A contract welder of steel frames and brackets needs a work cell in which one arm picks up a part and holds it out while a second arm MIG-welds it. Handling hot parts by hand is slow and hurts people. The cell runs two shifts indoors, among spatter and grinding dust. The welding current must return from the held part without passing through an arm's bearings. The cell also drives one auxiliary axis, which the buyer builds in a floor pit. The buyer also provides the welding supply, the teaching pendant and the fence.

The maker is a small machine builder. The cell sells at a middle price. Tooling that needs thousands of pieces to pay for itself is ruled out, and parts too large for the maker's tumbling drum are deburred by hand.

| Subject | Target or limit |
|---|---|
| Volume | 40 cells a year |
| Handling arm's payload, gripper included | 80 kg, centred 150 mm before the tool face |
| Heaviest workpiece | 40 kg |
| Welding arm's payload | 10 kg, centred 100 mm before the tool face |
| Reach, first axis to tool face | 2,000 mm handling, 1,500 mm welding |
| First axis of each arm | ±150° |
| Speed of the three main axes | 130°/s |
| Repeatability | 0.1 mm |
| Welding | 350 A at 60% duty |
| Auxiliary axis | 50 N m; flange ISO 9409-1-40-4-M6, facing down |
| Tool faces | handling: ISO 9409-1-100-6-M8; welding: eight M4 on a 56 mm circle, 44 mm pilot |
| Supply | 380 V three-phase, 22 kW; air at 6 bar |
| Stop | two channels; torque off within 1 s |
| Floor area, without moving arms and outside leads | 1.8 × 2.3 m |
| Mass | 1,500 kg |

## Design

**What loads the arms**

The handling arm's worst case is 80 kg at full stretch. I call it H, and the welding arm W. With estimated link weights, H's second axis holds (110×0.45 + 125×0.95 + 38×1.3 + 30×1.8 + 80×2.13) × 9.81 = about 4,340 N m. The third axis holds about 1,450 N m. With the wrist bent, axes 4 and 5 each hold 80×9.81×0.33 plus the head, about 275 N m.

**Two arms on separate feet**

One frame under both arms would fix their distance, but it would be well over a metre long and awkward to mill and move. I anchor each arm to the floor by itself and accept that their relation is taught on site. The first axes stand 1,276 mm apart, so the work spaces overlap.

H stands low, in a 205 mm plinth, with its shoulder 434 mm above the floor. W could stand on the floor too, but its shoulder would then be at 460 mm, and it would spend reach on climbing before the torch could point down at the part. A pedestal lifts it to 940 mm. The control cabinet stands beside the pedestal.

**Motors and reducers for H**

Backlash at the joints moves the part under the torch, so axes 1 to 6 of H use bought cycloidal reducers with their own main bearings. Axis 2 has a 6 kW motor at 162:1: 38×162×0.8 = 4,925 N m, and I rate it at 4,900. The 5 kW motor would give 4,150 N m and could not hold the load for long. Axis 3 has 3 kW at 153:1, or 1,750 N m.

Axis 1 lifts nothing. It turns about 1,000 kg m² at full stretch, and its 7,800 N m peak reaches 130°/s in 0.3 s. Axes 4 and 5 are rated at 360 and 330 N m. Axis 6 has 200 N m, against 118 N m for the payload hung 150 mm off its axis.

**H's wrist is driven from the elbow**

Two 5.2 kg motors at the wrist instead of the elbow would add about 85 N m to axes 2 and 3 alike, over a quarter of axis 3's margin, and bulk beside the part. I put all three wrist motors in the elbow, nearly over axis 3. Spur gears turn three nested shafts through the forearm, and bevel gears lead two of the drives across. The price is more gears and a longer bench assembly.

The fifth axis drives the wrist head through a screwed cheek. Eight M10 screws grip 8 × 30 kN × 0.15 × 33.5 mm = 1,200 N m, against a peak of 1,000 N m.

**W's wrist leaves its middle free**

Nested shafts would fill the place where the 20 mm torch cable has to run. W's fourth and sixth axes are therefore hollow, and two 150 W motors sit at the root of a forked forearm. Their toothed belts run in one cheek, under a cover. Axis 5 needs about 22 N m and has 26.

**Castings, plate and covers**

Bases, turrets, lower arms and H's elbow are sand-cast ductile iron, milled at the joints. Aluminium would need much deeper sections for equal stiffness. Weight costs more farther out, so H's forearm, W's elbow and fork, and the wrist castings are A356. At 40 a year a foundry pattern pays and a die does not.

Plinth, cabinet and shoulder covers are cut and folded steel. H's two deep elbow covers are vacuum-formed ABS, which needs only a simple raised tool. Shafts are cut from ground shafting or turned; the spur gears are hobbed and case-hardened.

Urethane-sleeved buffers stop axes 1 to 3 just past their range. At H's second axis, 12,000 N m at 186 mm is 65 kN, so those lugs are long and stand on feet joined to the barrel. That is the motor's push alone. A run into the stop at 130°/s brings ½×800×2.27² = 2,060 J, which takes 32 mm at 65 kN; the buffer, only 28 mm high, can't give that. The stops need buffers with more stroke.

**Holding the part and returning the current**

One clamp would let a long part twist. Two clamps stand 510 mm apart on an 80 mm square aluminium beam. A 40 mm piston with a 20 mm rod gives 565 N at 6 bar. Four TPU jaws press with 2,260 N, of which two sprung contacts take 290 N. At an assumed friction of 0.5 the rest holds 985 N, or 2.5 times a 40 kg part. Closed-centre valves keep the air in when power fails. A burst tube would still drop the part, so each clamp has a pilot-operated check valve on its closing port. At full stretch axis 2's peak leaves 12,000 − 4,340 = 7,660 N m to swing about 800 kg m², its rotor included, which adds about 2 g to the part's own weight. The grip holds 2.5 g in all, so while a part is held the controller caps acceleration, and keeps weight and swing together within 2 g. TPU softens on hot steel, so each jaw grips with a 6 mm facing of woven brake lining. It is bonded 3 mm deep into the TPU and stands 3 mm out of it, and the sprung contacts stand 2 mm proud of the facing. Its friction, measured hot, must reach the assumed 0.5.

One jaw of each clamp carries a copper button in a phenolic bush. Its spring presses with 16 N/mm × 9 mm = 145 N. The return lead runs insulated through hose pack and base. Its 70 mm² carries 350×√0.6 = 271 A on average heating, or 3.9 A/mm².

**Cables through the first axes**

A loop outside the base would sweep the floor over ±165°. All lines rise instead through the hollow reducers, 70 mm wide on H and 44 on W, and twist freely below a rubber bush. Four of H's lines then cross a tray under the shoulder. The harness enters the lower arm on the second axis, and a 48 mm hose pack climbs outside it. W's harness loops outside its second and third axes.

**Cabinet, stop and auxiliary drive**

The cabinet holds six two-axis servo modules, a 22 kW power module and a safety relay. The relay stops the welding at once, and after 0.5 s it removes drive torque and the brakes' 24 V, so that the springs set them. The cabinet stands within H's reach, so its main switch, stop button, reset button and mode key must move to a panel outside the fence. This need is missed: the panel's place depends on the buyer's fence, and its box, its leads and the mains' way through it have to be worked out.

The auxiliary drive is a 1.5 kW motor on a 10:1 gearhead: 7.2×10×0.8 = 57.6 N m. It stands under a guard plate, its flange 2 mm above the floor.

**Assembly and service**

H is built first, from its plinth outward: base, reducer, turret and motor, then link by link to the gripper and hose pack. W follows from its pedestal to the torch, then the cabinet and the auxiliary drive. Most wrist shafts get their bearings and bevel gears on the bench. Harnesses follow, then grease and zeroing with a 6 mm gauge plate in notches. Each base has two plugs. Its two encoder cells are changed one at a time, so positions are kept.

**Check against the brief**

- Volume: met; no piece needs a hard die.
- H, 80 kg: to be tested. By calculation axis 2 needs 4,340 of 4,900 N m at full reach; the links are still to be weighed.
- Workpiece, 40 kg: to be tested. The grip is 2.5 times its weight by calculation, with the friction assumed. At 2 g one clamp slips if the part's centre lies over 65 mm off the middle, so the cap must be set for each part.
- W, 10 kg: missed for long holds far out. Axis 2 is rated at 690 N m. It needs about 700 at 1,500 mm with the lower arm level, and about 760 at full stretch, so W may pass there with 10 kg but not dwell. With the torch alone, at about 1.5 kg, it stays within the rating. Axis 2 needs a motor and a reducer rated for at least 840 N m, a tenth over the 760 because the link weights are estimates, with wider seats in turret and lower arm.
- Reach: met, 2,320 and 1,680 mm.
- First axes: met, ±165° and ±167°, with the arm held clear of the cabinet.
- Speed: to be tested under full load; motor speed and gearing allow 150°/s on the slowest main axis. Lifting at full stretch takes 4,340×2.27/0.8 = 12.3 kW from axis 2's 6 kW motor, so its short-time rating must be checked first.
- Repeatability: to be tested.
- Welding current: conductors sized; contact heating to be tested. The part switch's plunger also touches the part, and must be insulated to keep current out of the bearings.
- Auxiliary axis: torque met, 57.6 N m. The flange has the stated four M6 on a 40 mm circle; its pilot and pin hole are still to be settled with the gearhead's supplier.
- Tool faces: met; six M8 on 100 mm with a 63 mm pilot, and eight M4 on 56 mm with a 44 mm pilot.
- Supply: met for 380 V and 6 bar. 22 kW isn't shown: the motors' ratings add up to 24.2 kW, so the work cycle's draw has to be worked out.
- Stop: two channels, 0.5 s by design; to be tested on the cell.
- Floor area: met, about 1.6 × 2.0 m.
- Mass: estimated at 1,279 kg, to be weighed.
- Middle price: not costed.
- Two shifts, spatter and dust: not shown; reducer life has to be calculated, and seals and hoses tested.

The weak spots stay open. I estimate 135 MPa in H's turret web and 210 MPa at the elbow's free-standing stop lug, both at peak torque; the iron's grade must be chosen to bear them, fatigue included.  Some hoses and harnesses bend tightly, and their life must be tested. The thick places of the castings need risers or chills.

The model that follows has neither the panel outside the fence, nor the stronger drive for W's second axis, nor the longer-stroke buffers. I won't release it until all three are in, W's drive included, since that alters two castings.

design.py (build123d, millimetres) builds the pieces and their assembly, and ends with product, the parts list, where each made piece names the folder of its shop programs. Its other words: bodies: what moves as one, the first standing still; joins: how the copies of a body hold; joints: a tree, each at 0 in the pose drawn; stops: copies that meet at the end of a range; loops: pins that close a linkage; couples: gears, screws, belts and cables; springs: their two ends; cables: drawn only; order: each copy with the way it comes from, and how far; show: about six seconds of the product at work; stands: false if it is held, hung or bolted down; mounted: what a wall, door or bench holds; yearly: how many are made in a year; spec: the ratings, loads, sizes and flows of such a product; drives: what moves each axis; tools: tool points with their payload. Part 1 of 7:

FILE: design.py
"""Welding cell of two six-axis robots: the handling arm H with its twin-clamp gripper, and the welding arm W with its torch.

Each link is drawn about its joint as it stands in the upright pose: x forward, y to the left, z up.
"""
from collections import defaultdict, namedtuple
from contextlib import contextmanager
from dataclasses import dataclass, replace
from functools import cache
from math import acos, atan2, copysign, cos, degrees, hypot, pi, radians, sin, sqrt, tan

from build123d import *


# ---------------------------------------------------------------- axes
H_FOOT, H_OFFSET, H_SHOULDER, H_ARM, H_RISE, H_FOREARM, H_FLANGE = 24, 340, 410, 900, 210, 880, 180
W_FOOT, W_OFFSET, W_SHOULDER, W_ARM, W_RISE, W_FOREARM, W_FLANGE = 480, 155, 460, 614, 200, 790, 100
H_STAND, W_STAND = Pos(0, 0, H_FOOT) * Rot(0, 0, 180), Pos(-140, 1268, W_FOOT) * Rot(0, 0, -90)
# Angles from the upright pose; about y, forward and down is plus.
# The ranges are the arms' own, and their cables allow them; the controller's zones keep each arm off floor, cabinet, gear motor and the other arm
H_POSE, W_POSE = (0, -41, 8, 5, 93, 0), (-7, -38, 6.5, 0, 85, 0)
H_RANGE = ((-165, 165), (-90, 120), (-140, 70), (-190, 190), (-120, 120), (-360, 360))
W_RANGE = ((-167, 167), (-80, 145), (-145, 75), (-190, 190), (-130, 130), (-360, 360))

# ---------------------------------------------------------------- shop sizes
DRAFT, STOCK, LEAD_IN = 1.5, 2.5, 0.5  # castings' draft and machining stock; chamfer at each seat
SLIP, PRESS, TIGHT, RUN = 0.04, 0.03, 0.01, 0.1  # play of pilots, interference of hubs, that of bearing journals (m5) and keyed bevel gears, play inside bought units
EDGE_BREAK, PLATE_BREAK = 0.3, 0.5  # chamfers on edges that a hand meets: of sheet, and of plate and castings
REGISTER = 2.5  # how deep a reducer's output sits in the next link
PITCH = {3: 0.5, 4: 0.7, 5: 0.8, 6: 1, 8: 1.25, 10: 1.5, 12: 1.75, 16: 2, 20: 2.5, 24: 3}
TAP_DRILL = {3: 2.5, 4: 3.3, 5: 4.2, 6: 5, 8: 6.8, 10: 8.5, 12: 10.2, 16: 14, 20: 17.5, 24: 21}
CLEARANCE = {3: 3.4, 4: 4.5, 5: 5.5, 6: 6.6, 8: 9, 10: 11, 12: 13.5, 16: 18, 20: 22}
HEAD = {3: 5.5, 4: 7, 5: 8.5, 6: 10, 8: 13, 10: 16, 12: 18, 16: 24, 20: 30}  # ISO 4762
HEX_KEY = {3: 2.5, 4: 3, 5: 4, 6: 5, 8: 6, 10: 8, 12: 10, 16: 14, 20: 17}
BUTTON = {3: (5.7, 1.65, 2), 4: (7.6, 2.2, 2.5), 5: (9.5, 2.75, 3), 6: (10.5, 3.3, 4)}  # ISO 7380: head, height, key
COUNTERBORE = {3: 6.5, 4: 8, 5: 10, 6: 11, 8: 15, 10: 18, 12: 20, 16: 27, 20: 36}
LOCK_NUT = {6: (10, 5.2, 7), 8: (13, 6.8, 9.2)}  # ISO 7040: flats, thread, height
CLINCH_HOLE, GRUB = 5.4, 4  # for an M4 self-clinching nut; set screws are ISO 4026 M4 x 4
KEY_W, KEY_WAY = 4, 0.45  # the usual width of a key; a hub's keyway is that share of its width deep
Key = namedtuple("Key", "name w length deep ends")  # square in section; deep: its seat
KEY_2, KEY_3, KEY_4 = Key("Key 2", 2, 8, 1.2, "round"), Key("Key 3", 3, 8, 1.8, "round"), Key("Key 4", KEY_W, 9, 2.5, "round")  # for light pulleys, and for hubs that are pressed on as well
LONG_KEY, SQUARE_KEY = Key("Key 4x20", KEY_W, 20, 2.5, "round"), Key("Key 4x10", KEY_W, 10, 2.5, "square")  # for push-fit wheels: 39 and 62 MPa on the flank at the rated torque of H6
DOWELS = {4: 10, 6: 20, 8: 16, 12: 30}  # length by diameter; half of it is pressed in
DIAMOND_PINS = {4: 0.02, 6: 0.02, 12: 0.03}  # interference of the r6 shank, by diameter
AXES = {"+x": (1, 0, 0), "-x": (-1, 0, 0), "+y": (0, 1, 0), "-y": (0, -1, 0), "+z": (0, 0, 1), "-z": (0, 0, -1)}
HERE, FLIP = Location(), Rot(180, 0, 0)


# ---------------------------------------------------------------- frames, sketches and features
def on(axis, x=0, y=0, z=0):
    """A frame at that point whose z is the named axis; its x is x, or y where z lies along x."""
    return Location(Plane((x, y, z), x_dir=(0, 1, 0) if axis[1] == "x" else (1, 0, 0), z_dir=AXES[axis]))


def up(z):
    return Pos(0, 0, z)


def polar(r, angle):
    return r * cos(radians(angle)), r * sin(radians(angle))


def ring(circle, angles):
    """Points on a bolt circle: at these angles, or so many evenly, straddling x."""
    if isinstance(angles, int):
        angles = [360 * (k + 0.5) / angles for k in range(angles)]
    return [polar(circle / 2, a) for a in angles]


def grid(xs, ys):
    return [(x, y) for k, x in enumerate(xs) for y in (ys if k % 2 == 0 else ys[::-1])]


def outline(corners):
    """A face through corners (x, y), or (x, y, radius) where they are rounded."""
    points, runs = [Vector(*c[:2]) for c in corners], []
    for k, (c, p) in enumerate(zip(corners, points)):
        a, b = (points[k - 1] - p).normalized(), (points[(k + 1) % len(points)] - p).normalized()
        if len(c) > 2 and c[2]:
            half = acos(a.dot(b)) / 2
            runs.append((p + a * (c[2] / tan(half)), p + (a + b).normalized() * (c[2] / sin(half) - c[2]), p + b * (c[2] / tan(half))))
        else:
            runs.append((p,))
    return joined(runs)


def lobes(circles):
    """A face drawn tight round circles (x, y, radius), counterclockwise; a negative radius is a hollow."""
    normals = []
    for (x0, y0, r0), (x1, y1, r1) in zip(circles, [*circles[1:], circles[0]]):
        normals.append(atan2(y1 - y0, x1 - x0) - acos((r0 - r1) / hypot(x1 - x0, y1 - y0)))
    runs = []
    for k, (x, y, r) in enumerate(circles):
        sweep = (normals[k] - normals[k - 1]) % (2 * pi) - (2 * pi if r < 0 else 0)
        runs.append([Vector(x + r * cos(a), y + r * sin(a)) for a in (normals[k - 1], normals[k - 1] + sweep / 2, normals[k])])
    return joined(runs)


def joined(runs):
    """The face inside corner points and three-point arcs, with straights between them."""
    edges = []
    for k, run in enumerate(runs):
        if (runs[k - 1][-1] - run[0]).length > 1e-5:
            edges.append(Edge.make_line(runs[k - 1][-1], run[0]))
        if len(run) == 3:
            edges.append(Edge.make_three_point_arc(*run))
    face = Face(Wire(edges))
    return face if face.normal_at().Z > 0 else -face


def inset(circles, by):
    return [(x, y, r - by) for x, y, r in circles]


def rect(x0, x1, y0, y1, r=0):
    return outline([(x0, y0, r), (x1, y0, r), (x1, y1, r), (x0, y1, r)])


def centred(w, h, r=0, more=0):
    return rect(-w / 2 - more, w / 2 + more, -h / 2 - more, h / 2 + more, r)


def disc(d, x=0, y=0):
    return Face(Wire.make_circle(d / 2, Plane((x, y, 0))))


def hexagon(flats):
    return outline(ring(flats / cos(pi / 6), 6))


def pad(sketch, at, length, draft=0, edge=0, mode=Mode.ADD):
    """Extrudes a sketch along z of a frame, with draft, and rounds its far edge."""
    solid = extrude(sketch, length, dir=(0, 0, 1), taper=draft, mode=Mode.PRIVATE).solid()
    if edge:
        solid = solid.fillet(edge, solid.faces().sort_by(Axis.Z)[-1].edges())
    add(at * solid, mode=mode)


def block(x0, x1, y0, y1, z0, z1, r=0, mode=Mode.ADD):
    pad(rect(x0, x1, y0, y1, r), up(z0), z1 - z0, mode=mode)


def rod(d, z0, z1, at=HERE, mode=Mode.ADD):
    pad(disc(d), at * up(z0), z1 - z0, mode=mode)


def turn(profile, at=HERE, mode=Mode.ADD):
    """Revolves a profile of (radius, z) or (radius, z, fillet) about z of a frame."""
    add(at * Rot(0, 0, 83) * revolve(Plane.XZ * outline(profile), Axis.Z, mode=Mode.PRIVATE), mode=mode)


def across(sketch, y0, y1, parting=0, edge=0, mode=Mode.ADD):
    """Extrudes a side view (x, z) from y0 to y1, with draft both ways from the parting."""
    if y0 < parting:
        pad(sketch, on("-y", y=parting), parting - y0, DRAFT, edge, mode)
    if y1 > parting:
        other = sketch.mirror(Plane.XZ)
        pad(other if other.normal_at().Z > 0 else -other, on("+y", y=parting), y1 - parting, DRAFT, edge, mode)


def upright(sketch, half, edge=0, mode=Mode.ADD):
    """Extrudes a plan view (x, y) to both sides of z = 0, with draft."""
    other = sketch.mirror(Plane.XZ)
    pad(sketch, HERE, half, DRAFT, edge, mode)
    pad(other if other.normal_at().Z > 0 else -other, FLIP, half, DRAFT, edge, mode)


def end_draft(at, r):
    """Slopes a round end, whose face is z = 0 of the frame, both ways from a parting along x."""
    drop = (r + 1) * tan(radians(DRAFT))
    pad(outline([(-r - 1, -drop), (0, 0), (r + 1, -drop), (r + 1, 5), (-r - 1, 5)]), at * on("+x", -r - 1), 2 * r + 2, mode=Mode.SUBTRACT)


def folded(corners, t):
    """The section of a bent sheet. Corners run along its outside, which turns left at each; (x, y, radius) is a rolled corner, the others have one thickness inside."""
    points = [Vector(*c[:2]) for c in corners]
    lefts = [Vector(-(b - a).Y, (b - a).X).normalized() for a, b in zip(points, points[1:])]
    outer, inner = [], []
    for k, (c, p) in enumerate(zip(corners, points)):
        a, b = lefts[max(k - 1, 0)], lefts[min(k, len(lefts) - 1)]
        q, r = p + (a + b) * (t / (1 + a.dot(b))), (c[2] if len(c) > 2 else 2 * t) * (0 < k < len(points) - 1)
        outer.append((p.X, p.Y, r))
        inner.append((q.X, q.Y, max(r - t, 0)))
    return outline(outer + inner[::-1])


def tray(corners, deep, t):
    """A sheet whose face lies on z = 0, with a flange folded down along each side, counterclockwise, and relieved corners."""
    relief, seam = 2.5 * t, t + 0.5
    pad(offset(outline(corners), -relief, kind=Kind.INTERSECTION, mode=Mode.PRIVATE), up(-t), t)
    for a, b in zip(map(Vector, corners), map(Vector, [*corners[1:], corners[0]])):
        side, length = Location(Plane(a, x_dir=b - a, z_dir=AXES["+z"])), (b - a).length
        pad(folded([(relief + t, 0), (0, 0), (0, -deep)], t), side * on("+x", relief), length - 2 * relief)
        pad(rect(seam, length - seam, 0, t), side * up(-deep), deep - 3 * t)


def break_edges(part, t, size):
    """Chamfers both sides of every cut that a sheet so thick has by now; 0 leaves it as the laser cuts it."""
    if size:
        cut, skin = set(), []
        for face in part.faces():
            narrow = 2 * face.area / sum(e.length for e in face.edges()) < t
            (cut.update if narrow else skin.extend)(face.edges())
        chamfer([e for e in skin if e in cut], size)


def break_rims(part, *frames):
    """Chamfers the outlines of a casting's milled faces that lie in these frames."""
    faces = [face for plane in map(Plane, frames) for face in part.faces().filter_by(plane) if plane.contains(face.center(), TIGHT)]
    chamfer([e for face in faces for e in face.outer_wire().edges()], PLATE_BREAK)


@dataclass
class Cut:
    """A machined feature. z of its frame points to the tool; z = 0 is the finished face, or the mouth of a bore or hole."""
    kind: str
    at: Location
    d: float = 0
    depth: float = 0
    cored: float = 0  # the diameter that is open already
    points: tuple = ((0, 0),)
    sketch: Face = None
    through: bool = False
    key: Key = None


def facing(at, d, cored=0, stock=3 * STOCK):
    """A round face that stands free."""
    return Cut("face", at, d, stock, cored)


def flat(at, sketch, stock=3 * STOCK):
    """A plane face that stands free."""
    return Cut("flat", at, depth=stock, sketch=sketch)


def bore(at, d, depth, cored=0):
    return Cut("bore", at, d, depth, cored)


def sunk(at, d, cored=0, stock=2 * STOCK):
    """A round face that lies below its surroundings."""
    return bore(at * up(stock), d, stock, cored)


def seat(at, d, depth, cored=0):
    """A finished bore with a lead-in."""
    return Cut("seat", at, d, depth, cored)


def bearing_seat(at, d, depth, cored=0):
    """An N7 bore for an outer ring."""
    return seat(at, d - TIGHT, depth, cored)


def bore_groove(at, d):
    """For the circlip that lies on z = 0 in a bore of d."""
    groove, _, thick = BORE_RINGS[d]
    return Cut("groove", at * up(thick + RUN), groove, thick + RUN, d)


def spigot(at, d, height, around):
    """A pilot of diameter d that stands on z = 0, cleared out to the diameter around it."""
    return Cut("spigot", at, around, height, d)


def pocket(at, sketch, depth):
    return Cut("pocket", at, depth=depth, sketch=sketch)


def zero_notch(at, r, toward, deep=8):
    """In the rim of a joint's face. At the axis's zero a 6 mm gauge plate drops into the notches of both links, and the encoder is set by it."""
    return pocket(Location(Plane(at.position, x_dir=toward, z_dir=way(at))) * up(STOCK), rect(r - 4, r + 16, -3, 3, 2.6), deep + STOCK)


def drilled(at, points, d, depth):
    return Cut("drill", at, d, depth, points=points, through=True)


def reamed(at, points, d, depth, through=False):
    return Cut("ream", at, d, depth, points=points, through=through)


def dowel_seat(at, points, d):
    return reamed(at, points, d, DOWELS[d] / 2)


def tapped(at, points, size, depth, through=False):
    return Cut("tap", at, size, depth, points=points, through=through)


def pilot_hole(cut):
    """Diameter and full depth of the drill that goes before a tap or reamer."""
    return (TAP_DRILL[cut.d], cut.depth + 2 * PITCH[cut.d]) if cut.kind == "tap" else (cut.d - 0.2, cut.depth + 1)


def removed(cut):
    """What one feature takes away, in its own frame."""
    r, h = cut.d / 2, cut.depth
    if cut.sketch:
        return Solid.extrude(cut.sketch, (0, 0, h if cut.kind == "flat" else -h))
    if cut.kind == "face":
        profile = [(0, 0), (r, 0), (r, h), (0, h)]
    elif cut.kind == "spigot":
        inner = cut.cored / 2
        profile = [(inner, 0), (r, 0), (r, h + 1), (inner - LEAD_IN - 1, h + 1), (inner, h - LEAD_IN)]
    elif cut.kind == "seat":
        profile = [(0, -h), (r, -h), (r, -LEAD_IN), (r + LEAD_IN, 0), (0, 0)]
    elif cut.kind in ("tap", "ream") and not cut.through:
        d, deep = pilot_hole(cut)
        profile = [(0, -deep - d / 2 * tan(radians(20))), (d / 2, -deep), (d / 2, -h), (r, -h), (r, 0), (0, 0)]
    else:
        profile = [(0, -h), (r, -h), (r, 0), (0, 0)]
    return Solid.revolve(Plane.XZ * outline(profile), 360, Axis.Z)


def machine(*cuts):
    """Takes these features out of the part in hand."""
    holes = [cut for cut in cuts if cut.kind in ("drill", "tap", "ream")]
    for batch in (*([cut] for cut in cuts if cut.kind not in ("drill", "tap", "ream")), holes):
        if batch:
            add([cut.at * Pos(x, y) * tool for cut, tool in zip(batch, map(removed, batch)) for x, y in cut.points], mode=Mode.SUBTRACT)


def seen_from(frame, cuts):
    """The same features for a piece that has its origin at that frame."""
    return [replace(cut, at=frame.inverse() * cut.at) for cut in cuts]


@dataclass
class Bolts:
    """A pattern of screws. Its frame lies on the joint, z toward the heads, which bear a grip above it."""
    at: Location
    points: list
    size: int
    length: int
    grip: float
    button: bool = False
    lock: str = "thread lock"  # it cracks ABS and PC: screws that bear on these have a nylon patch

    def holes(self, sink=0):
        """In the clamped piece: clearance holes, under counterbores or spot faces so deep."""
        heads = [Cut("counterbore", self.at * up(self.grip + sink), COUNTERBORE[self.size], sink, points=self.points)] if sink else []
        return [*heads, drilled(self.at * up(self.grip), self.points, CLEARANCE[self.size], self.grip)]

    def holes_from_joint(self):
        return [drilled(self.at * FLIP, [(x, -y) for x, y in self.points], CLEARANCE[self.size], self.grip)]

    def nut_holes(self, sheet):
        """In a sheet too thin to tap: holes for self-clinching nuts."""
        return [drilled(self.at, self.points, CLINCH_HOLE, sheet)]

    def threads(self, wall=0):
        """In the other piece: blind, or through a wall so thick."""
        return [tapped(self.at, self.points, self.size, wall or self.length - self.grip + 2 * PITCH[self.size], bool(wall))]


Seal = namedtuple("Seal", "at bore")  # an O-ring in a face groove; z of its frame points into the grooved piece


def cord(bore):
    return 1.5 if bore < 150 else 2


def ring_groove(seal):
    """It squeezes the ring by a quarter, and is filled to 78%."""
    r, c = seal.bore / 2, cord(seal.bore)
    turn([(r, 0), (r + 1.35 * c, 0), (r + 1.35 * c, 0.75 * c), (r, 0.75 * c)], seal.at, Mode.SUBTRACT)


def grease_port(at, wall):
    return tapped(at, [(0, 0)], 10, wall, True)


def grease_ports(at, r, wall, angles, lean=0):
    """Inlet and outlet through a barrel about z of that frame, or through a cone whose face leans so far toward z."""
    return [grease_port(at * Rot(0, 0, a) * Pos(r, 0) * Rot(0, -lean, 0) * on("+x"), wall) for a in angles]


def listed(*cuts):
    """The tapped holes of a bought unit, as the product lists them."""
    return [{"male": False, "d": c.d, "pitch": PITCH[c.d], "from": spot(c.at, x, y, 0), "to": spot(c.at, x, y, -c.depth)} for c in cuts if c.kind == "tap" for x, y in c.points]


def spot(frame, x=0, y=0, z=0):
    return [round(v, 4) for v in (frame * Pos(x, y, z)).position]


def way(frame, x=0, y=0, z=1):
    return [round(v, 7) for v in (frame * Pos(x, y, z)).position - frame.position]


# ---------------------------------------------------------------- servo motors, each with brake and absolute encoder
Motor = namedtuple("Motor", "name frame length pilot circle screw screw_length shaft shaft_length key watts torque rpm grams")
M180L = Motor("Servo 6 kW", 180, 280, 114.3, 200, 12, 35, 35, 79, 10, 6000, 38, 4500, 30000)
M180 = Motor("Servo 5 kW", 180, 235, 114.3, 200, 12, 35, 35, 79, 10, 5000, 32, 4500, 24000)
M130L = Motor("Servo 3 kW", 130, 230, 110, 145, 8, 25, 22, 55, 6, 3000, 14.3, 4500, 13000)
M130 = Motor("Servo 1.5 kW", 130, 200, 110, 145, 8, 25, 22, 55, 6, 1500, 7.2, 4500, 9000)
M80L = Motor("Servo 1.6 kW", 80, 250, 70, 90, 5, 16, 19, 55, 6, 1600, 5.1, 6000, 6200)
M80 = Motor("Servo 1.2 kW", 80, 225, 70, 90, 5, 16, 19, 55, 6, 1200, 4, 6000, 5200)
M80S = Motor("Servo 1 kW", 80, 160, 70, 90, 5, 16, 19, 40, 6, 1000, 3.2, 6000, 3900)
M60 = Motor("Servo 400 W", 60, 130, 50, 70, 4, 10, 14, 30, 5, 400, 1.27, 6000, 1700)
M40 = Motor("Servo 150 W", 40, 100, 30, 46, 3, 8, 8, 25, 3, 150, 0.48, 6000, 750)
MOTORS = (M180L, M180, M130L, M130, M80L, M80, M80S, M60, M40)
STATOR_END, BRAKE_END, MOTOR_PILOT = 0.64, 0.85, 3  # shares of a motor's length; height of its pilot

END_SCREWS = {35: (12, 30), 22: (8, 25), 19: (6, 20)}  # in a shaft's DIN 332 centre hole, by its diameter


def end_bolt(m):
    """It draws a reducer's input gear onto the motor's shaft."""
    return Bolts(up(m.shaft_length), [(0, 0)], *END_SCREWS[m.shaft], 10)


def rotor_cuts(m):
    return end_bolt(m).threads() if m.shaft in END_SCREWS else []


def motor_seal(m, at=HERE):
    return Seal(at * FLIP, round(m.pilot) + 3)


def motor_bolts(m, at=HERE):
    """at: the motor's flange, z along its shaft."""
    return Bolts(at * FLIP, ring(m.circle, 4), m.screw, m.screw_length, m.frame / 10)


def motor_section(m, corner):
    """The square frame, with its corners cut off so far from the axis."""
    half, cut = m.frame / 2, corner * sqrt(2) - m.frame / 2
    return outline([(half, -cut), (half, cut), (cut, half), (-cut, half), (-half, cut), (-half, -cut), (-cut, -half), (cut, -half)])


def motor_body(m):
    return motor_section(m, m.circle / 2 - HEAD[m.screw] / 2 - 1)


def motor_sockets(m):
    """Frames on the mouths of the keyed power and encoder sockets."""
    stands = 18 if m.frame > 80 else 8 if m.frame == 80 else 1
    return on("+x", m.frame / 2 + stands, 0, -0.745 * m.length), on("+x", m.frame / 2 + min(stands, 4), 0, -0.925 * m.length)


@cache
def make_motor_stator(m):
    with BuildPart() as stator:
        pad(motor_section(m, m.circle / 2 + 1.15 * m.screw), FLIP, m.frame / 10)
        pad(motor_body(m), FLIP, STATOR_END * m.length)
        rod(m.pilot - SLIP, 0, MOTOR_PILOT)
        rod(m.shaft + RUN, -m.length, MOTOR_PILOT, mode=Mode.SUBTRACT)
        rod(0.55 * m.frame + 1, -0.58 * m.length - RUN, -0.1 * m.length + RUN, mode=Mode.SUBTRACT)
        if m is M130:  # cooling ribs along its four flats
            for a, y in grid((0, 90, 180, 270), (-14, 0, 14)):
                pad(rect(m.frame / 2 - 4, m.frame, y - 3.5, y + 3.5), Rot(0, 0, a) * up(-0.6 * m.length), 0.48 * m.length, mode=Mode.SUBTRACT)
        machine(*motor_bolts(m).holes())
        if m.frame >= 80:
            ring_groove(motor_seal(m))
    return stator.part


@cache
def make_motor_rotor(m):
    with BuildPart() as rotor:
        rod(m.shaft, -0.94 * m.length, m.shaft_length)
        chamfer(rotor.edges().sort_by(Axis.Z)[-1], LEAD_IN)
        rod(0.55 * m.frame, -0.58 * m.length, -0.1 * m.length)  # magnets
        rod(0.6 * m.frame, -0.72 * m.length, -0.7 * m.length)  # brake disc
        rod(0.4 * m.frame, -0.94 * m.length, -0.93 * m.length)  # code disc
        block(0, m.shaft / 2 + 0.35 * m.key, -m.key / 2, m.key / 2, 0.26 * m.shaft_length, m.shaft_length - 1)
        machine(*rotor_cuts(m))
    return rotor.part


@cache
def make_motor_brake(m):
    with BuildPart() as brake:
        pad(motor_body(m), up(-BRAKE_END * m.length), (BRAKE_END - STATOR_END) * m.length)
        rod(0.13 * m.length, -m.frame / 5, 0, motor_sockets(m)[0])
        if m is M130:  # heads of the tie screws
            for x, y in ring(0.84 * m.frame, 4):
                pad(disc(HEAD[5]), Pos(x, y, -BRAKE_END * m.length) * FLIP, 4, edge=1)
        rod(0.6 * m.frame + 2, -0.72 * m.length - 0.3, -0.7 * m.length + 0.3, mode=Mode.SUBTRACT)
        rod(m.shaft + 2, -m.length, 0, mode=Mode.SUBTRACT)
    return brake.part


@cache
def make_motor_encoder(m):
    with BuildPart() as encoder:
        pad(disc(0.7 * m.frame), up(-BRAKE_END * m.length) * FLIP, (1 - BRAKE_END) * m.length, edge=m.frame / 25)
        rod(0.09 * m.length, -m.frame / 4, 0, motor_sockets(m)[1])
        rod(0.46 * m.frame, -0.96 * m.length, 0, mode=Mode.SUBTRACT)
    return encoder.part


def keyed_bore(d, key, z0, z1):
    """A bore with a keyway toward x."""
    rod(d, z0, z1, mode=Mode.SUBTRACT)
    block(0, d / 2 + KEY_WAY * key, -key / 2, key / 2, z0, z1, mode=Mode.SUBTRACT)


# ---------------------------------------------------------------- reducers, each with its main bearings and output seal
# z = 0 is the input side of the case's flange. The pilot lies below it; the output face is at z = height.
Reducer = namedtuple("Reducer", "name kind ratio torque outer pilot pilot_length flange height carrier bore case_ring case_screw out_ring out_screw grams")
IN_THREES = [centre + a for centre in (27, 147, 267) for a in (-24, -8, 8, 24)]  # the output screws of both J1 lie outside their motor's O-ring
RH1 = Reducer("H1 reducer", "hollow cycloidal", 118, 3100, 390, 336, 45, 26, 72, 316, 70, ring(364, 16), (12, 45), ring(270, IN_THREES), (12, 35, 17), 62000)
RH2 = Reducer("H2 reducer", "cycloidal", 162, 4900, 325, 270, 60, 22, 50, 248, 49, ring(296, 16), (12, 40), ring(176, 12), (16, 45, 22), 46000)
RH3 = Reducer("H3 reducer", "cycloidal", 153, 1750, 238, 196, 45, 20, 50, 178, 36, ring(217, 16), (10, 40), ring(140, 12), (12, 40, 22), 24000)
RH4 = Reducer("H4 reducer", "hollow cycloidal", 51, 490, 186, 152, 22, 14, 40, 142, 62, ring(170, 8), (8, 30), ring(126, (70, 90, 110, 250, 270, 290)), (10, 40, 26), 7000)
RH5 = Reducer("H5 reducer", "cycloidal", 59, 410, 156, 118, 12, 18, 46, 106, 36, ring(142, (-119, -85, -51, -17, 17, 51, 85, 119)), (6, 25), ring(84, 8), (8, 25, 10), 5800)
RH6 = Reducer("H6 reducer", "cycloidal", 45, 245, 138, 106, 14, 10, 28, 94, 20, ring(124, 8), (6, 20), ring(78, 12), (6, 16, 5), 3400)
RW1 = Reducer("W1 reducer", "hollow cycloidal", 118, 980, 270, 234, 35, 12, 39, 222, 44, ring(251, 12), (8, 25), ring(186, (35, 62, 90, 118, 134, 226, 244, 262)), (10, 30, 14), 19500)
RW2 = Reducer("W2 reducer", "cycloidal", 121, 700, 190, 156, 30, 14, 34, 140, 36, ring(174, 12), (8, 30), ring(108, 8), (10, 30, 16), 9500)
RW3 = Reducer("W3 reducer", "cycloidal", 121, 380, 145, 118, 25, 12, 34, 104, 33, ring(132, 12), (6, 25), ring(80, 8), (8, 30, 16), 4700)
RW4 = Reducer("W4 reducer", "hollow strain wave", 40, 70, 140, 112, 18, 10, 28, 100, 54, ring(127, 8), (5, 20), ring(80, 6), (6, 35, 24), 2600)
RW5 = Reducer("W5 reducer", "hollow strain wave", 50, 26, 80, 62, 4, 8, 18, 54, 20, ring(71, 8), (3, 14), ring(42, 6), (4, 25, 17.5), 600)
RW6 = Reducer("W6 reducer", "hollow strain wave", 30, 15, 80, 60, 10, 10, 30, 54, 30, ring(71, 8), (3, 16), ring(38, 8), (3, 14, 8), 750)
REDUCERS = (RH1, RH2, RH3, RH4, RH5, RH6, RW1, RW2, RW3, RW4, RW5, RW6)
OFF_CENTRE = {RH1.name: Pos(0, 128), RW1.name: Pos(-88, 0)}  # where the input gear of a J1 reducer meets its centre gear
POCKET_SEALS = {RH1.name: 50, RW1.name: 38}  # the O-ring round it
DIRECT = {RH1.name: (M180, 105), RH2.name: (M180L, -120), RH3.name: (M130L, -95), RW1.name: (M130, 67), RW2.name: (M130, -126), RW3.name: (M80S, -74)}  # motor, and z of its flange
# Inputs that run in their own bearings: stub diameter, z of its end, z of its shoulder, bore.
STUBS = {RH4.name: (62, -50, -30, 36), RH5.name: (30, -44, -22, 0), RH6.name: (12, -33.5, -23, 0), RW4.name: (54, -132, -116, 48), RW5.name: (20, -19, -6, 14), RW6.name: (30, -39, -26, 26)}
OPEN_REDUCERS = (RH2, RH3, RH4, RH5, RH6, RW2, RW3)  # they share their grease with the housing, and have an O-ring inside each bolt circle
J1_PORTS = {RH1.name: ring(200, (225, 285)), RW1.name: ring(124, (50, 262))}  # a J1 reducer is closed but for its pinion's pocket and these two grease passages, inlet and outlet
H5_DRUM_FLANGE = 12
OUT_DOWELS = {RH6.name: ([polar(39, 90)], 6), RW6.name: ([polar(21, 0)], 4)}  # they clock the tool flanges: place, diameter
H3_INLET = grease_ports(up(-84), RH3.pilot / 2 - 2, 42, (155,))  # in the motor flange, behind the elbow's cover


def case_bolts(r, at=HERE):
    """at: the reducer's place. H5's flange is tapped; W5 is screwed on from its input side."""
    if r is RH5:
        return Bolts(at * FLIP, r.case_ring, *r.case_screw, H5_DRUM_FLANGE)
    return Bolts(at * up(r.flange) * FLIP if r is RW5 else at, r.case_ring, *r.case_screw, r.flange)


def out_bolts(r, at=HERE):
    return Bolts(at * up(r.height) * (FLIP if r is RW5 else HERE), r.out_ring, *r.out_screw)


def motor_on(r, at=HERE, clocked=0):
    """The flange of the motor that drives a reducer directly."""
    z = DIRECT[r.name][1]
    return at * OFF_CENTRE.get(r.name, HERE) * up(z) * (FLIP if z > 0 else HERE) * Rot(0, 0, clocked)


def case_cuts(r):
    holes = case_bolts(r).threads(r.flange) if r is RH5 else case_bolts(r).holes()
    return holes + (motor_bolts(M130L, motor_on(r, clocked=90)).threads() + H3_INLET if r is RH3 else [])


def carrier_cuts(r):
    holes = out_bolts(r).holes(4.5) if r is RW5 else out_bolts(r).threads()
    return holes + ([dowel_seat(up(r.height), *OUT_DOWELS[r.name])] if r.name in OUT_DOWELS else [])


def case_seal(r, at=HERE):
    return Seal(at, r.pilot + 1)


def output_seal(r, at=HERE):
    return Seal(at * up(r.height) * FLIP, 5 * round((r.bore + 18) / 5))


def deck_seals(r, at=HERE):
    """Between a J1 reducer's output and the turret: round the pinion's pocket, and round each grease passage."""
    face = at * up(r.height)
    return [Seal(face * OFF_CENTRE[r.name] * FLIP, POCKET_SEALS[r.name]), *(Seal(face * Pos(x, y) * FLIP, 14) for x, y in J1_PORTS[r.name])]


def deck_ports(r, at, deck):
    """Through the turret's deck, over a J1 reducer's grease passages."""
    return [grease_port(Pos(x, y, deck), deck - at.position.Z - r.height) for x, y in J1_PORTS[r.name]]


def register(r, at, cored=0):
    """The recess in the next link that a reducer's output sits in."""
    return seat(at * up(r.height - REGISTER) * FLIP, r.carrier, REGISTER, cored)


def pilot_radius(d):
    """Seats over 100 are circled on the mill, and need more play than bored ones."""
    return (d - (SLIP if d <= 100 else 0.18)) / 2


def main_bearings(r, gap=0):
    """The two rows of the main bearing, as ridges on the carrier."""
    radius, rows = pilot_radius(r.carrier) + gap, (-r.pilot_length + 3, r.height - 10)
    return [p for z in rows for p in ((radius, z - gap), (radius + 1.5, z - gap), (radius + 1.5, z + 4 + gap), (radius, z + 4 + gap))]


def make_reducer_case(r):
    body, inner, top = pilot_radius(r.pilot), pilot_radius(r.carrier) + RUN / 2, r.height - REGISTER - 1
    with BuildPart() as case:
        turn([(inner, top), (body, top), (body, r.flange), (r.outer / 2, r.flange), (r.outer / 2, 0), (body, 0), (body, -r.pilot_length), (inner, -r.pilot_length), *main_bearings(r, RUN / 2)])
        if r is RH3:  # sold with its motor flange
            z = DIRECT[r.name][1]
            turn([(M130L.pilot / 2, z), (body - 2, z), (body - 2, -r.pilot_length), (inner + 1, -r.pilot_length), (inner + 1, z + 22), (M130L.pilot / 2, z + 22)])
        machine(*case_cuts(r))
        if r in OPEN_REDUCERS:
            ring_groove(case_seal(r))
    return case.part


def make_reducer_output(r):
    radius, inner, low = pilot_radius(r.carrier), r.bore / 2 + RUN / 2, -r.pilot_length
    with BuildPart() as carrier:
        turn([(inner, low), (radius, low), *main_bearings(r), (radius, r.height), (inner, r.height)])
        if r.name in STUBS:
            rod(r.bore + 3 + RUN, low + 3 - RUN, low + 7 + RUN, mode=Mode.SUBTRACT)
        if r.name in OFF_CENTRE:
            m, z = DIRECT[r.name]
            rod(m.shaft + 13, z - m.shaft_length - 24, r.height, OFF_CENTRE[r.name], Mode.SUBTRACT)
            for x, y in J1_PORTS[r.name]:
                rod(8, 0, r.height, Pos(x, y), Mode.SUBTRACT)
            for seal in deck_seals(r):
                ring_groove(seal)
        elif "cycloidal" in r.kind:  # the spur gears of the three crankshafts
            for x, y in ring(radius + inner, 3):
                rod(radius - inner - 2, low - 5, low, Pos(x, y))
        if r in (RW4, RW6):  # sold with a sleeve that keeps the cables off the fast input
            _, end, _, hollow = STUBS[r.name]
            turn([(hollow / 2 - 2, end - 3), (hollow / 2 - 0.5, end - 3), (hollow / 2 - 0.5, r.height - 3), (inner + 1, r.height - 3), (inner + 1, r.height), (hollow / 2 - 2, r.height)])
        machine(*carrier_cuts(r))
        if r in OPEN_REDUCERS:
            ring_groove(output_seal(r))
    return carrier.part


def make_reducer_input(r):
    with BuildPart() as gear:
        if r.name in DIRECT:  # drawn from the motor's flange: a keyed sleeve and its pinion
            m, z = DIRECT[r.name]
            tip = max(m.shaft_length + 22, -z - 5)
            rod(m.shaft + 12, 12, tip)
            keyed_bore(m.shaft + SLIP, m.key, 12, m.shaft_length)
            machine(*end_bolt(m).holes(tip - m.shaft_length - end_bolt(m).grip))
        else:
            d, end, shoulder, hollow = STUBS[r.name]
            rod(d, end, shoulder)
            rod(r.bore, shoulder, r.height - 4)
            rod(r.bore + 3, 3 - r.pilot_length, 7 - r.pilot_length)
            if r is RH4:
                keyed_bore(H_SHAFTS[0].d - PRESS, KEY_W, end, shoulder)
            else:
                block(0, d / 2 + KEY_W - KEY_4.deep, -KEY_W / 2, KEY_W / 2, end + 1, shoulder - 1)
            if hollow:
                rod(hollow, end, r.height, mode=Mode.SUBTRACT)
    return gear.part


# ---------------------------------------------------------------- gears, pulleys, bearings and screws
MODULE, FACE, BACKLASH = 1.5, 10, 0.1
SNAP_RINGS, TAIL, SHIM_T = {12: (11.4, 1.3, 1), 30: (29.2, 2.3, 1.5)}, 3, 1  # type SW, by shaft: groove, width, thickness; the shaft runs on for a tail behind its wheel
BORE_RINGS = {35: (37, 3.4, 1.5)}  # DIN 472, by bore: groove, width, thickness
Bevel = namedtuple("Bevel", "name module teeth mate face hub back bore")  # back: from the apex to the hub's end
MITRE_30 = Bevel("Mitre gear 30", 2, 30, 30, 11, 42, 44, 30)
MITRE_20 = Bevel("Mitre gear 20", 1.5, 20, 20, 6, 22, 21, 12)
BEVEL_20 = Bevel("Bevel pinion 20", 1.25, 20, 40, 6, 18, 33, 8)
BEVEL_40 = Bevel("Bevel wheel 40", 1.25, 40, 20, 6, 42, 22, 30)
BEARINGS = {6000: (10, 26, 8), 6006: (30, 55, 13), 6200: (10, 30, 9), 6202: (15, 35, 11), 6801: (12, 21, 5), 6805: (25, 37, 7), 6806: (30, 42, 7), 6809: (45, 58, 7), 6901: (12, 24, 6), 6910: (50, 72, 12)}


def flank(module, teeth, thinner, count):
    """One side of an involute tooth of 20 degrees from root to tip: (radius, angle from the tooth's middle)."""
    pitch, base = module * teeth / 2, module * teeth / 2 * cos(radians(20))
    root, tip, involute = pitch - 1.25 * module, pitch + module, lambda r: sqrt((r / base) ** 2 - 1) - acos(base / r)
    radii = [max(root, base) + (tip - max(root, base)) * k / (count - 1) for k in range(count)]
    side = [(r, degrees((pi * module / 2 - thinner) / (2 * pitch) + involute(pitch) - involute(r))) for r in radii]
    return [(root, side[0][1])] * (root < base) + side


def spur_outline(teeth):
    """A tooth lies on x."""
    side, runs = flank(MODULE, teeth, BACKLASH, 3), []
    for k in range(teeth):
        rise, fall = ([Vector(*polar(r, 360 * k / teeth + s * a)) for r, a in side] for s in (-1, 1))
        runs += [*([p] for p in rise[:-3]), rise[-3:], fall[:-4:-1], *([p] for p in fall[:-3])]
    return joined(runs)


def grub_hole(shaft, outside, z):
    """For the set screw that holds a wheel along its shaft, opposite the key."""
    return tapped(on("-x", -outside / 2, 0, z), [(0, 0)], GRUB, (outside - shaft) / 2 + 1, True)


def spur_gear(teeth, d, key, hub=(0, 0), holes=()):
    """hub: diameter and length."""
    with BuildPart() as gear:
        pad(spur_outline(teeth), HERE, FACE)
        if hub[1]:
            rod(hub[0], FACE, FACE + hub[1])
        keyed_bore(d, key, 0, FACE + hub[1])
        machine(seat(up(FACE + hub[1]), d, 1), seat(FLIP, d, 1), *holes)
    return gear.part


@cache
def make_snap_ring(d):
    groove, width, thick = SNAP_RINGS[d]
    with BuildPart() as clip:
        rod(groove + 2 * width, RUN / 2, thick + RUN / 2)
        rod(groove, 0, TAIL, mode=Mode.SUBTRACT)
        block(0, d, -1, 1, 0, TAIL, mode=Mode.SUBTRACT)
    return clip.part


@cache
def make_bore_ring(d):
    groove, width, thick = BORE_RINGS[d]
    with BuildPart() as clip:
        rod(groove, 0, thick)
        rod(groove - 2 * width, 0, thick, mode=Mode.SUBTRACT)
        block(0, d, -5, 5, 0, thick, mode=Mode.SUBTRACT)
    return clip.part


def make_shaft_seal(d, outside, width):
    """Its lip looks toward z."""
    r, rim = d / 2, outside / 2 + RUN
    with BuildPart() as seal:
        turn([(r + 1, 0), (rim, 0), (rim, width), (rim - 2, width), (rim - 2, 2), (r + 2.5, 2), (r + 2.5, width - 1), (r, width - 1), (r, width - 2)])
    return seal.part


def make_shim_ring(d):
    with BuildPart() as shim:
        rod(d + 6, 0, SHIM_T)
        rod(d + RUN, 0, SHIM_T, mode=Mode.SUBTRACT)
    return shim.part


def in_mesh(angle, teeth, toward, other):
    """How a gear of other teeth is turned, that lies toward that direction from one turned by angle."""
    return toward + 180 + 180 / other - (angle - toward) * teeth / other


BEVEL_GRUB = grub_hole(BEVEL_40.bore, BEVEL_40.hub, BEVEL_40.back - 3.5)  # the W6 wheel slides on, as the sleeve leaves no way for an anvil


@cache
def make_bevel_gear(g):
    """The apex is the origin, the hub lies toward z, and a tooth toward x."""
    cone, length = atan2(g.teeth, g.mate), g.module * hypot(g.teeth, g.mate) / 2
    virtual, small = g.teeth / cos(cone), 1 - g.face / length
    back_cone = lambda r: (g.module * g.teeth / 2 + (r - g.module * virtual / 2) * cos(cone), g.module * g.mate / 2 - (r - g.module * virtual / 2) * sin(cone))
    side = [polar(r, a) for r, a in flank(g.module, virtual, BACKLASH, 4)]
    root_r, root_z = back_cone(side[0][0] + 0.1)
    side[0] = side[0][0] - 0.3, side[0][1]
    heel = [Vector(back_cone(r)[0], s * y, back_cone(r)[1]) for s in (-1, 1) for r, y in side[::-s]]
    tooth = Solid.make_loft([Wire.make_polygon([p * share for p in heel]) for share in (small + 0.01, 0.99)], ruled=True)
    with BuildPart() as gear:
        turn([(0, root_z * small), (root_r * small, root_z * small), (root_r, root_z), (root_r - 0.5, root_z + 1), (g.hub / 2, root_z + 1), (g.hub / 2, g.back), (0, g.back)])
        with PolarLocations(0, g.teeth):
            add(tooth)
        keyed_bore(g.bore + (SLIP if g is BEVEL_40 else -TIGHT), usual_key(g.bore).w, 0, g.back)
        if g is BEVEL_40:
            machine(BEVEL_GRUB)
    return gear.part


def pulley(d, width):
    """A toothed pulley at the roots of the belt's teeth, between its two rims."""
    turn([(0, 0), (d / 2 + 2, 0), (d / 2 + 2, 1), (d / 2, 1), (d / 2, width - 1), (d / 2 + 2, width - 1), (d / 2 + 2, width), (0, width)])


def make_belt(d0, d1, centres, width):
    wheels = [(0, 0, d0 / 2), (centres, 0, d1 / 2)]
    with BuildPart() as belt:
        pad(lobes(inset(wheels, -1.5)), HERE, width)
        pad(lobes(inset(wheels, -0.02)), HERE, width, mode=Mode.SUBTRACT)
    return belt.part


@cache
def make_bearing_ring(number, outer):
    d, outside, width = BEARINGS[number]
    split = d + 0.32 * (outside - d)
    with BuildPart() as race:
        rod(outside if outer else split, 0, width)
        rod(split + RUN if outer else d, 0, width, mode=Mode.SUBTRACT)
        for z in (0, width) * outer:  # the seals lie below the faces
            rod(d + 0.72 * (outside - d), z - 0.3, z + 0.3, mode=Mode.SUBTRACT)
    return race.part


def usual_key(d):
    """DIN 6885 for solid shafts; the thin walls of the hollow ones take no more than 4."""
    return KEY_2 if round(d) <= 8 else KEY_3 if round(d) <= 10 else KEY_4


@cache
def make_key(k):
    with BuildPart() as key:
        block(-k.w / 2, k.w / 2, -k.length / 2, k.length / 2, 0, k.w, k.w / 2 * (k.ends == "round"))
    return key.part


def keyseat(d, z, k=None):
    """In a shaft along z, toward x. Its round ends lie beyond those of a square-ended key."""
    k = k or usual_key(d)
    half = (k.length + k.w * (k.ends == "square")) / 2
    return replace(pocket(on("+x", d / 2, 0, z), rect(-k.w / 2, k.w / 2, -half, half, k.w / 2), k.deep), key=k)


@cache
def make_screw(size, length, button=False):
    r, tip = size / 2, min(0.12 * size, 0.6)
    d, high, key = BUTTON[size] if button else (HEAD[size], size, HEX_KEY[size])
    head = [(d / 2, 0.15 * high), (0.45 * d, 0.4 * high), (0.22 * d + 0.1, high)] if button else [(d / 2, 0.9 * high), (d / 2 - 0.09 * high, high)]
    with BuildPart() as screw:
        turn([(0, -length), (r - tip, -length), (r, tip - length), (r, 0), (d / 2, 0), *head, (0, high)])
        pad(hexagon(key), up(0.45 * high), high, mode=Mode.SUBTRACT)
    return screw.part


@cache
def make_set_screw(size):
    """It is as long as it is thick."""
    with BuildPart() as screw:
        rod(size, -size, 0)
        chamfer(screw.edges().sort_by(Axis.Z)[0], 0.12 * size)
        pad(hexagon(size / 2), FLIP, 0.4 * size, mode=Mode.SUBTRACT)
    return screw.part


@cache
def make_lock_nut(size):
    flats, threaded, high = LOCK_NUT[size]
    with BuildPart() as nut:
        pad(hexagon(flats), HERE, threaded)
        turn([(0, threaded), (0.47 * flats, threaded), (0.4 * flats, high), (0, high)])
        rod(size, 0, high, mode=Mode.SUBTRACT)
    return nut.part


@cache
def make_clinch_nut():
    with BuildPart() as nut:
        rod(7.9, 0, 2)
        rod(CLINCH_HOLE, -0.9, 0)
        rod(4, -0.9, 2, mode=Mode.SUBTRACT)
    return nut.part


@cache
def make_o_ring(bore):
    with BuildPart() as seal:
        Torus((bore + cord(bore)) / 2, cord(bore) / 2)
    return seal.part


# ---------------------------------------------------------------- stops of J1, J2 and J3: a buffer on one link meets a lug on the other just past the range
BUFFERS, BUFFER_H, LUG_R = {10: (30, 12), 16: (30, 18), 24: (50, 26)}, 28, 15  # by the size of its stud: a buffer's diameter, and the stud's length


@cache
def make_stop_buffer(stud):
    d, length = BUFFERS[stud]
    with BuildPart() as buffer:
        pad(disc(d), HERE, BUFFER_H, edge=3)
        rod(stud, -length, 0)
        pad(hexagon(HEX_KEY[12]), up(BUFFER_H / 2), BUFFER_H, mode=Mode.SUBTRACT)
    return buffer.part


def buffer_thread(at, stud):
    return tapped(at, [(0, 0)], stud, BUFFERS[stud][1] + 2 * PITCH[stud])


def lug_angles(radius, angles, stud=16):
    """Two degrees beyond each end of the buffer's way between these angles."""
    clear = degrees((BUFFERS[stud][0] / 2 + LUG_R + 1) / radius) + 2
    return min(angles) - clear, max(angles) + clear


def stop_lugs(at, radius, angles, length, heels=(0, 0)):
    """Round lugs along z of a frame; one with a heel runs on for so many degrees."""
    root = LUG_R + length * tan(radians(DRAFT))
    for a, heel in zip(lug_angles(radius, angles), heels):
        if heel:
            pad(lobes([(*polar(radius, end), root) for end in (a, a + heel)]), at, length, DRAFT, 4)
        else:
            turn([(0, 0), (root, 0), (LUG_R, length, 4), (0, length)], at * Pos(*polar(radius, a)))


# ---------------------------------------------------------------- split grommets: hole, sheet, bore
GROMMETS = {"Shoulder grommet": (56, 2, 48), "Service grommet": (48, 2, 28), "Hub grommet": (56, 4, 48), "Torch grommet": (52, 4, 44), "Plinth grommet": (70, 3, 56), "Hose grommet": (56, 2, 48), "Signal grommet": (30, 2, 18)}
BUSHES = {18: 32, 22: 32, 24: 40, 34: 40}  # by cable or bundle: the hole in a cast wall, which the plugs pass one by one
H_HARNESS, W_HARNESS = 24, 18  # up the lower arms, for axes 3 to 6
H_MOTOR_LEAD, W_MOTOR_LEAD, ENCODER_LEAD = 15, 8, 5  # of axes 1 and 2; H's has four cores of 6 mm2 and a pair for the brake
WELDING_LEAD, GAS_HOSE, TORCH_CABLE = 16, 6, 20  # the lead is one core of 70 mm2; the torch cable has 50 mm2 round its liner and gas way
AIR_TUBE, SIGNAL_LEAD = 10, 8  # to the gripper
WELDING_PAIR, SERVICE_BUNDLE = WELDING_LEAD + GAS_HOSE, WELDING_LEAD + SIGNAL_LEAD + AIR_TUBE
# What rises through each J1, in one length from the base: its diameter, and its place in the bush that holds it in the turret
J1_LINES = {"H": {"harness": (H_HARNESS, -12, 2), "return": (WELDING_LEAD, 6, -20), "air": (AIR_TUBE, -10, -24), "signals": (SIGNAL_LEAD, -21, -17),
                  "H1 motor": (H_MOTOR_LEAD, 5, 21), "H2 motor": (H_MOTOR_LEAD, 18, 4), "H1 encoder": (ENCODER_LEAD, -11, 24), "H2 encoder": (ENCODER_LEAD, 21, 18)},
            "W": {"harness": (W_HARNESS, -10, 2), "welding": (WELDING_LEAD, 4, -11), "gas": (GAS_HOSE, 15, -4),
                  "W1 motor": (W_MOTOR_LEAD, -1, 15), "W2 motor": (W_MOTOR_LEAD, 14, 6), "W1 encoder": (ENCODER_LEAD, 4, 5), "W2 encoder": (ENCODER_LEAD, 8, 14)}}


def grommet_hole(name, at):
    """at: on the sheet's inner face, z outward."""
    hole, sheet, _ = GROMMETS[name]
    return drilled(at * up(sheet), [(0, 0)], hole, sheet)


def make_grommet(hole, sheet, bore):
    r = hole / 2
    with BuildPart() as grommet:
        turn([(bore / 2, -1.5), (r + 1, -1.5), (r + 1, 0), (r, 0), (r, sheet), (r + 4, sheet), (r + 3, sheet + 3), (bore / 2, sheet + 3)])
    return grommet.part


def bush_hole(at, cable, wall):
    return drilled(at, [(0, 0)], BUSHES[cable], wall)


def make_harness_bush(cable):
    """It is squeezed into its hole, and grips the cable."""
    r, hole = cable / 2, BUSHES[cable] / 2
    with BuildPart() as bush:
        turn([(r, -17), (hole - 1, -17), (hole + 0.2, -15), (hole + 0.2, 0), (hole + 3, 0), (r + 2, 8), (r, 8)])
    return bush.part


J1_BUSH_L = 16


def make_j1_bush(r):
    """Squeezed into the turret's bore, it holds each line and keeps dirt out of the base; below it the lines are free to twist."""
    with BuildPart() as bush:
        rod(round(1.03 * r.bore), -J1_BUSH_L, 0)
        chamfer(bush.edges().filter_by(GeomType.CIRCLE), 1.5)
        for d, x, y in J1_LINES[r.name[0]].values():
            rod(d, -J1_BUSH_L, 0, Pos(x, y), Mode.SUBTRACT)
    return bush.part


# ---------------------------------------------------------------- the plug plate of each base, with the encoders' cells behind it
PLUG_PLATE, PLUG_WINDOW, PLATE_T = (150, 140), (116, 104), 4
PLUG_AT, SIGNAL_PLUG_AT, BASE_EARTH, CELLS_AT, CELL_BOARD_AT = Pos(0, 33, PLATE_T), Pos(0, -42, PLATE_T), Pos(62, -14, PLATE_T), Pos(26, -9) * FLIP, Pos(-28, -9) * FLIP
Plug = namedtuple("Plug", "name at flange insert high bolts")  # heavy-duty connectors of the sizes 24B and 16A, with 40 between their levers
PLUGS = (Plug("Base plug", PLUG_AT, (144, 43), (104, 34), 76, Bolts(HERE, grid((-65, 65), (-16, 16)), 4, 8, 4.5)),
         Plug("Signal plug", SIGNAL_PLUG_AT, (96, 26), (66, 15), 60, Bolts(HERE, grid((-43, 43), (-8.75, 8.75)), 3, 8, 4.5)))
CELL_BOLTS = Bolts(CELLS_AT, [(-22, 0), (22, 0)], 3, 6, 3)
CELL_BOARD, CELL_BOARD_HOLES, BOARD_T, SPACER = (48, 40), [(-19, -15), (19, 15)], 1.6, 8
CELL_SOCKETS = (10, -2)  # y on the board; one cell holds the encoders while the other is changed
PLUG_PLATE_THREADS = [*(c for p in PLUGS for c in replace(p.bolts, at=p.at).threads(PLATE_T)), *CELL_BOLTS.threads(PLATE_T), tapped(CELL_BOARD_AT, CELL_BOARD_HOLES, 3, PLATE_T, True)]


def plate_bolts(at=HERE):
    return Bolts(at, grid((-66, 66), (-61, 61)), 5, 12, PLATE_T)


def plug_box(at, length, half, high, keep=Keep.TOP):
    """The box behind a plug plate, or the core print that continues it."""
    x = at.position.X
    add(split(extrude(up(-STOCK) * rect(x - 50, x + length, -half, half), high, taper=DRAFT, mode=Mode.PRIVATE), Plane.YZ.offset(x), keep, Mode.PRIVATE))


def plug_room(at, length, half, high):
    """The cored window behind a plug plate. Its print reaches down to the parting, and forms the plate's upright seat."""
    w, h = PLUG_WINDOW
    pad(rect(-w / 2, w / 2, -h / 2, h / 2, 8), at * up(-length), length + 20)
    plug_box(at, length, half, high, Keep.BOTTOM)


@cache
def make_plug_plate():
    w, h = PLUG_PLATE
    with BuildPart() as plate:
        block(-w / 2, w / 2, -h / 2, h / 2, 0, PLATE_T, 6)
        machine(*(pocket(p.at, centred(*p.insert, 3, 1), PLATE_T) for p in PLUGS), *plate_bolts().holes(), *PLUG_PLATE_THREADS)
    return plate.part

# ---------------------------------------------------------------- H base: only its ribbed top ring stands out of the plinth
H_BASE_R, H_BASE_FOOT, H_RING_R, H_RING_TOP, H_RIBS = 310, 30, 212, 220, 16
H1_AT, H_PLUG_AT, H_PLUG_BOX = up(187), on("-x", -314, 0, 88) * Rot(0, 0, 180), (82, 166)
H_FOOT_BOLTS, H_FOOT_DOWELS = Bolts(HERE, ring(556, 8), 20, 50, 27), ring(556, (90, 270))
H1_STOP_R, H1_LUG, H1_ZERO = 274, 37, (*polar(1, 360 * 12.5 / H_RIBS), 0)  # half the width of the turret's lug; the zero notch is in a rib
H1_BUFFER, H_SERVICE_PORT = Pos(-H1_STOP_R, 0, H_RING_TOP), Rot(0, 0, -45) * on("+x", H_RING_R + 4.5, 0, 76)


def foot_dowel_holes(points):
    """The second has play for the tolerance of their distance."""
    return [reamed(FLIP, [(x, -y)], d, DOWELS[12] / 2 + 1) for (x, y), d in zip(points, (12, 12.1))]


H_BASE_CUTS = [
    facing(FLIP, 2 * H_BASE_R + 60, 360), *H_FOOT_BOLTS.holes_from_joint(), *foot_dowel_holes(H_FOOT_DOWELS),
    facing(up(H_RING_TOP), 2 * H_RING_R + 60, 380), flat(H1_BUFFER, rect(-36, 44, -40, 40)), bore(up(H_RING_TOP), RH1.outer + 6, H_RING_TOP - H1_AT.position.Z, 330), zero_notch(up(H_RING_TOP - 4), 234, H1_ZERO),
    seat(H1_AT, RH1.pilot, 20, 330), *case_bolts(RH1, H1_AT).threads(), buffer_thread(H1_BUFFER, 24), H_FOOT_BOLTS.holes(6)[0]]
H_BASE_SIDE_HOLES = [*plate_bolts(H_PLUG_AT).threads(), bush_hole(H_SERVICE_PORT, SERVICE_BUNDLE, 30)]


def h_base_casting():
    with BuildPart() as skin:
        turn([(0, -STOCK), (H_BASE_R, -STOCK), (H_BASE_R - 1, H_BASE_FOOT, 4), (H_RING_R + 5, H_BASE_FOOT, 10), (H_RING_R, H_RING_TOP + STOCK), (0, H_RING_TOP + STOCK)])
        for k in range(H_RIBS):
            pad(rect(200, 241, -17, 17, 11), Rot(0, 0, 360 * (k + 0.5) / H_RIBS) * up(20), H_RING_TOP - 24, DRAFT, 4)
        plug_box(H_PLUG_AT, 134, *H_PLUG_BOX)
        pad(rect(-H1_STOP_R - 31, -200, -29, 29, 20), up(150), H_RING_TOP + STOCK - 150, DRAFT)  # post of the J1 stop
        pad(rect(-234, -200, -44, 44), up(150), H_RING_TOP - 156, DRAFT)  # it leans on two ribs
    with BuildPart() as core:
        turn([(0, -40), (190, -40), (194, -STOCK), (191, 128, 15), (172, 150, 6), (172, 168), (165, 175), (165, 190), (195, 190), (195, 226), (0, 226)])
        turn([(0, 222), (195, 222), (190, 255), (0, 255)])
        plug_room(H_PLUG_AT, 145, *H_PLUG_BOX)
    return skin.part, core.part


def casting(skin_and_core, cuts):
    """A casting's skin, less its core, machined."""
    skin, core = skin_and_core
    add(skin)
    add(core, mode=Mode.SUBTRACT)
    machine(*cuts)


def make_h_base():
    with BuildPart() as base:
        casting(h_base_casting(), H_BASE_CUTS + H_BASE_SIDE_HOLES)
    return base.part


# ---------------------------------------------------------------- H turret and its shoulder hood
H_SKIRT_R, H_SKIRT, H_DECK, H_BARREL_R = 246, 223, 295, 164
DECK_STEP_Y, DECK_STEP = -186, 13  # the deck's rim is lower under the arm, which meets its J2 stop first
H2_AT = on("-y", H_OFFSET, -140, H_SHOULDER)
H1_MOTOR, H2_MOTOR = motor_on(RH1, H1_AT), motor_on(RH2, H2_AT, 180)
H2_STOP_R, H2_BUFFER, H2_LUG_HEEL, H2_PORTS = 186, 105, 12, grease_ports(H2_AT * up(-48), H_BARREL_R, 26, (0, 90))
HOOD_T, HOOD_R, HOOD_BACK, HOOD_Y = 2, 131, -200, (-50, 298)
HOOD_TOP, HOOD_FRONT = H_SHOULDER + HOOD_R, H_OFFSET + HOOD_R
HOOD_BOLTS = Bolts(up(H_DECK), grid((-165, 165), (-10, 90)), 6, 12, HOOD_T, True)
HOOD_CHIN = 42  # the round nose runs on for so many degrees below the level of J2, then straight to the underside
BOSS_D, BOSS_L = 12, 20
HOOD_NOTCH = rect(186, 336, HOOD_Y[0] - 20, 56, 12)  # in its underside: harness and service lines leave here
HOSE_BOX_AT, HOSE_BOX, HOSE_BOX_BOLTS = Pos(-155, -91, H_DECK), (60, 66, 92), Bolts(HERE, [(-22, 25), (22, -25)], 6, 20, 8)  # where the gripper's air and signals are coupled
H1_PORTS = deck_ports(RH1, H1_AT, H_DECK)
# A tray carries them under the hub of J2 to the lower arm's outer side. It passes outside the J1 stop, 19 above the plinth
TRAY_T, TRAY_SPACER = 8, 15
TRAY_AT = Rot(0, 0, -16) * up(H_SKIRT - TRAY_SPACER)  # on its top; the lines run toward -y
TRAY = [(330, 36, 10), (297, -98, 20), (297, -192, 20), (345, -296, 20), (462, -296, 10), (506, -212, 10), (466, -166, 20), (437, -64, 20), (443, 36, 8)]  # its front edge is cut back for the arm at its J2 stop
TRAY_FOOT, TRAY_END = Pos(420, 10) * Rot(0, 0, 90), Pos(451, -237) * Rot(0, 0, 62)  # where it hangs from the turret, and where the hose pack starts
TRAY_BOLTS = Bolts(TRAY_FOOT * up(TRAY_SPACER) * FLIP, [(-12, 0), (12, 0)], 8, 35, TRAY_SPACER + TRAY_T)
CLEAT_AT, CLEAT_H, CLEAT_BOLTS = Pos(348, -110), 28, Bolts(HERE, [(-44, 0), (44, 0)], 5, 12, 5)
LANES = {"air": -28, "signals": -17, "return": -2, "harness": 22}  # across the cleat


H_TURRET_CUTS = [
    facing(up(H_SKIRT) * FLIP, 2 * H_SKIRT_R + 10, 440), sunk(H1_AT * up(RH1.height - REGISTER) * FLIP, RH1.pilot + 8, 60), register(RH1, H1_AT, 60), zero_notch(up(H_SKIRT) * FLIP, 234, H1_ZERO),
    flat(TRAY_AT * TRAY_BOLTS.at, centred(56, 46)), *replace(TRAY_BOLTS, at=TRAY_AT * TRAY_BOLTS.at).threads(),
    pocket(H1_MOTOR * FLIP * up(5), rect(-94, 94, -94, 94, 12), 5), seat(H1_MOTOR * FLIP, M180.pilot, 5), bore(H1_MOTOR * FLIP, POCKET_SEALS[RH1.name] - 1, 34),
    *out_bolts(RH1, H1_AT).holes(33), *motor_bolts(M180, H1_MOTOR).threads(), *HOOD_BOLTS.threads(), *replace(HOSE_BOX_BOLTS, at=HOSE_BOX_AT).threads(),
    sunk(H2_AT, RH2.outer + 5, 264), seat(H2_AT, RH2.pilot, 20, 264), *case_bolts(RH2, H2_AT).threads(), zero_notch(H2_AT, H_BARREL_R - 2, AXES["+x"]),
    sunk(H2_MOTOR * FLIP, 240, 108), seat(H2_MOTOR * FLIP, M180L.pilot, 16, 108), *motor_bolts(M180L, H2_MOTOR).threads()]
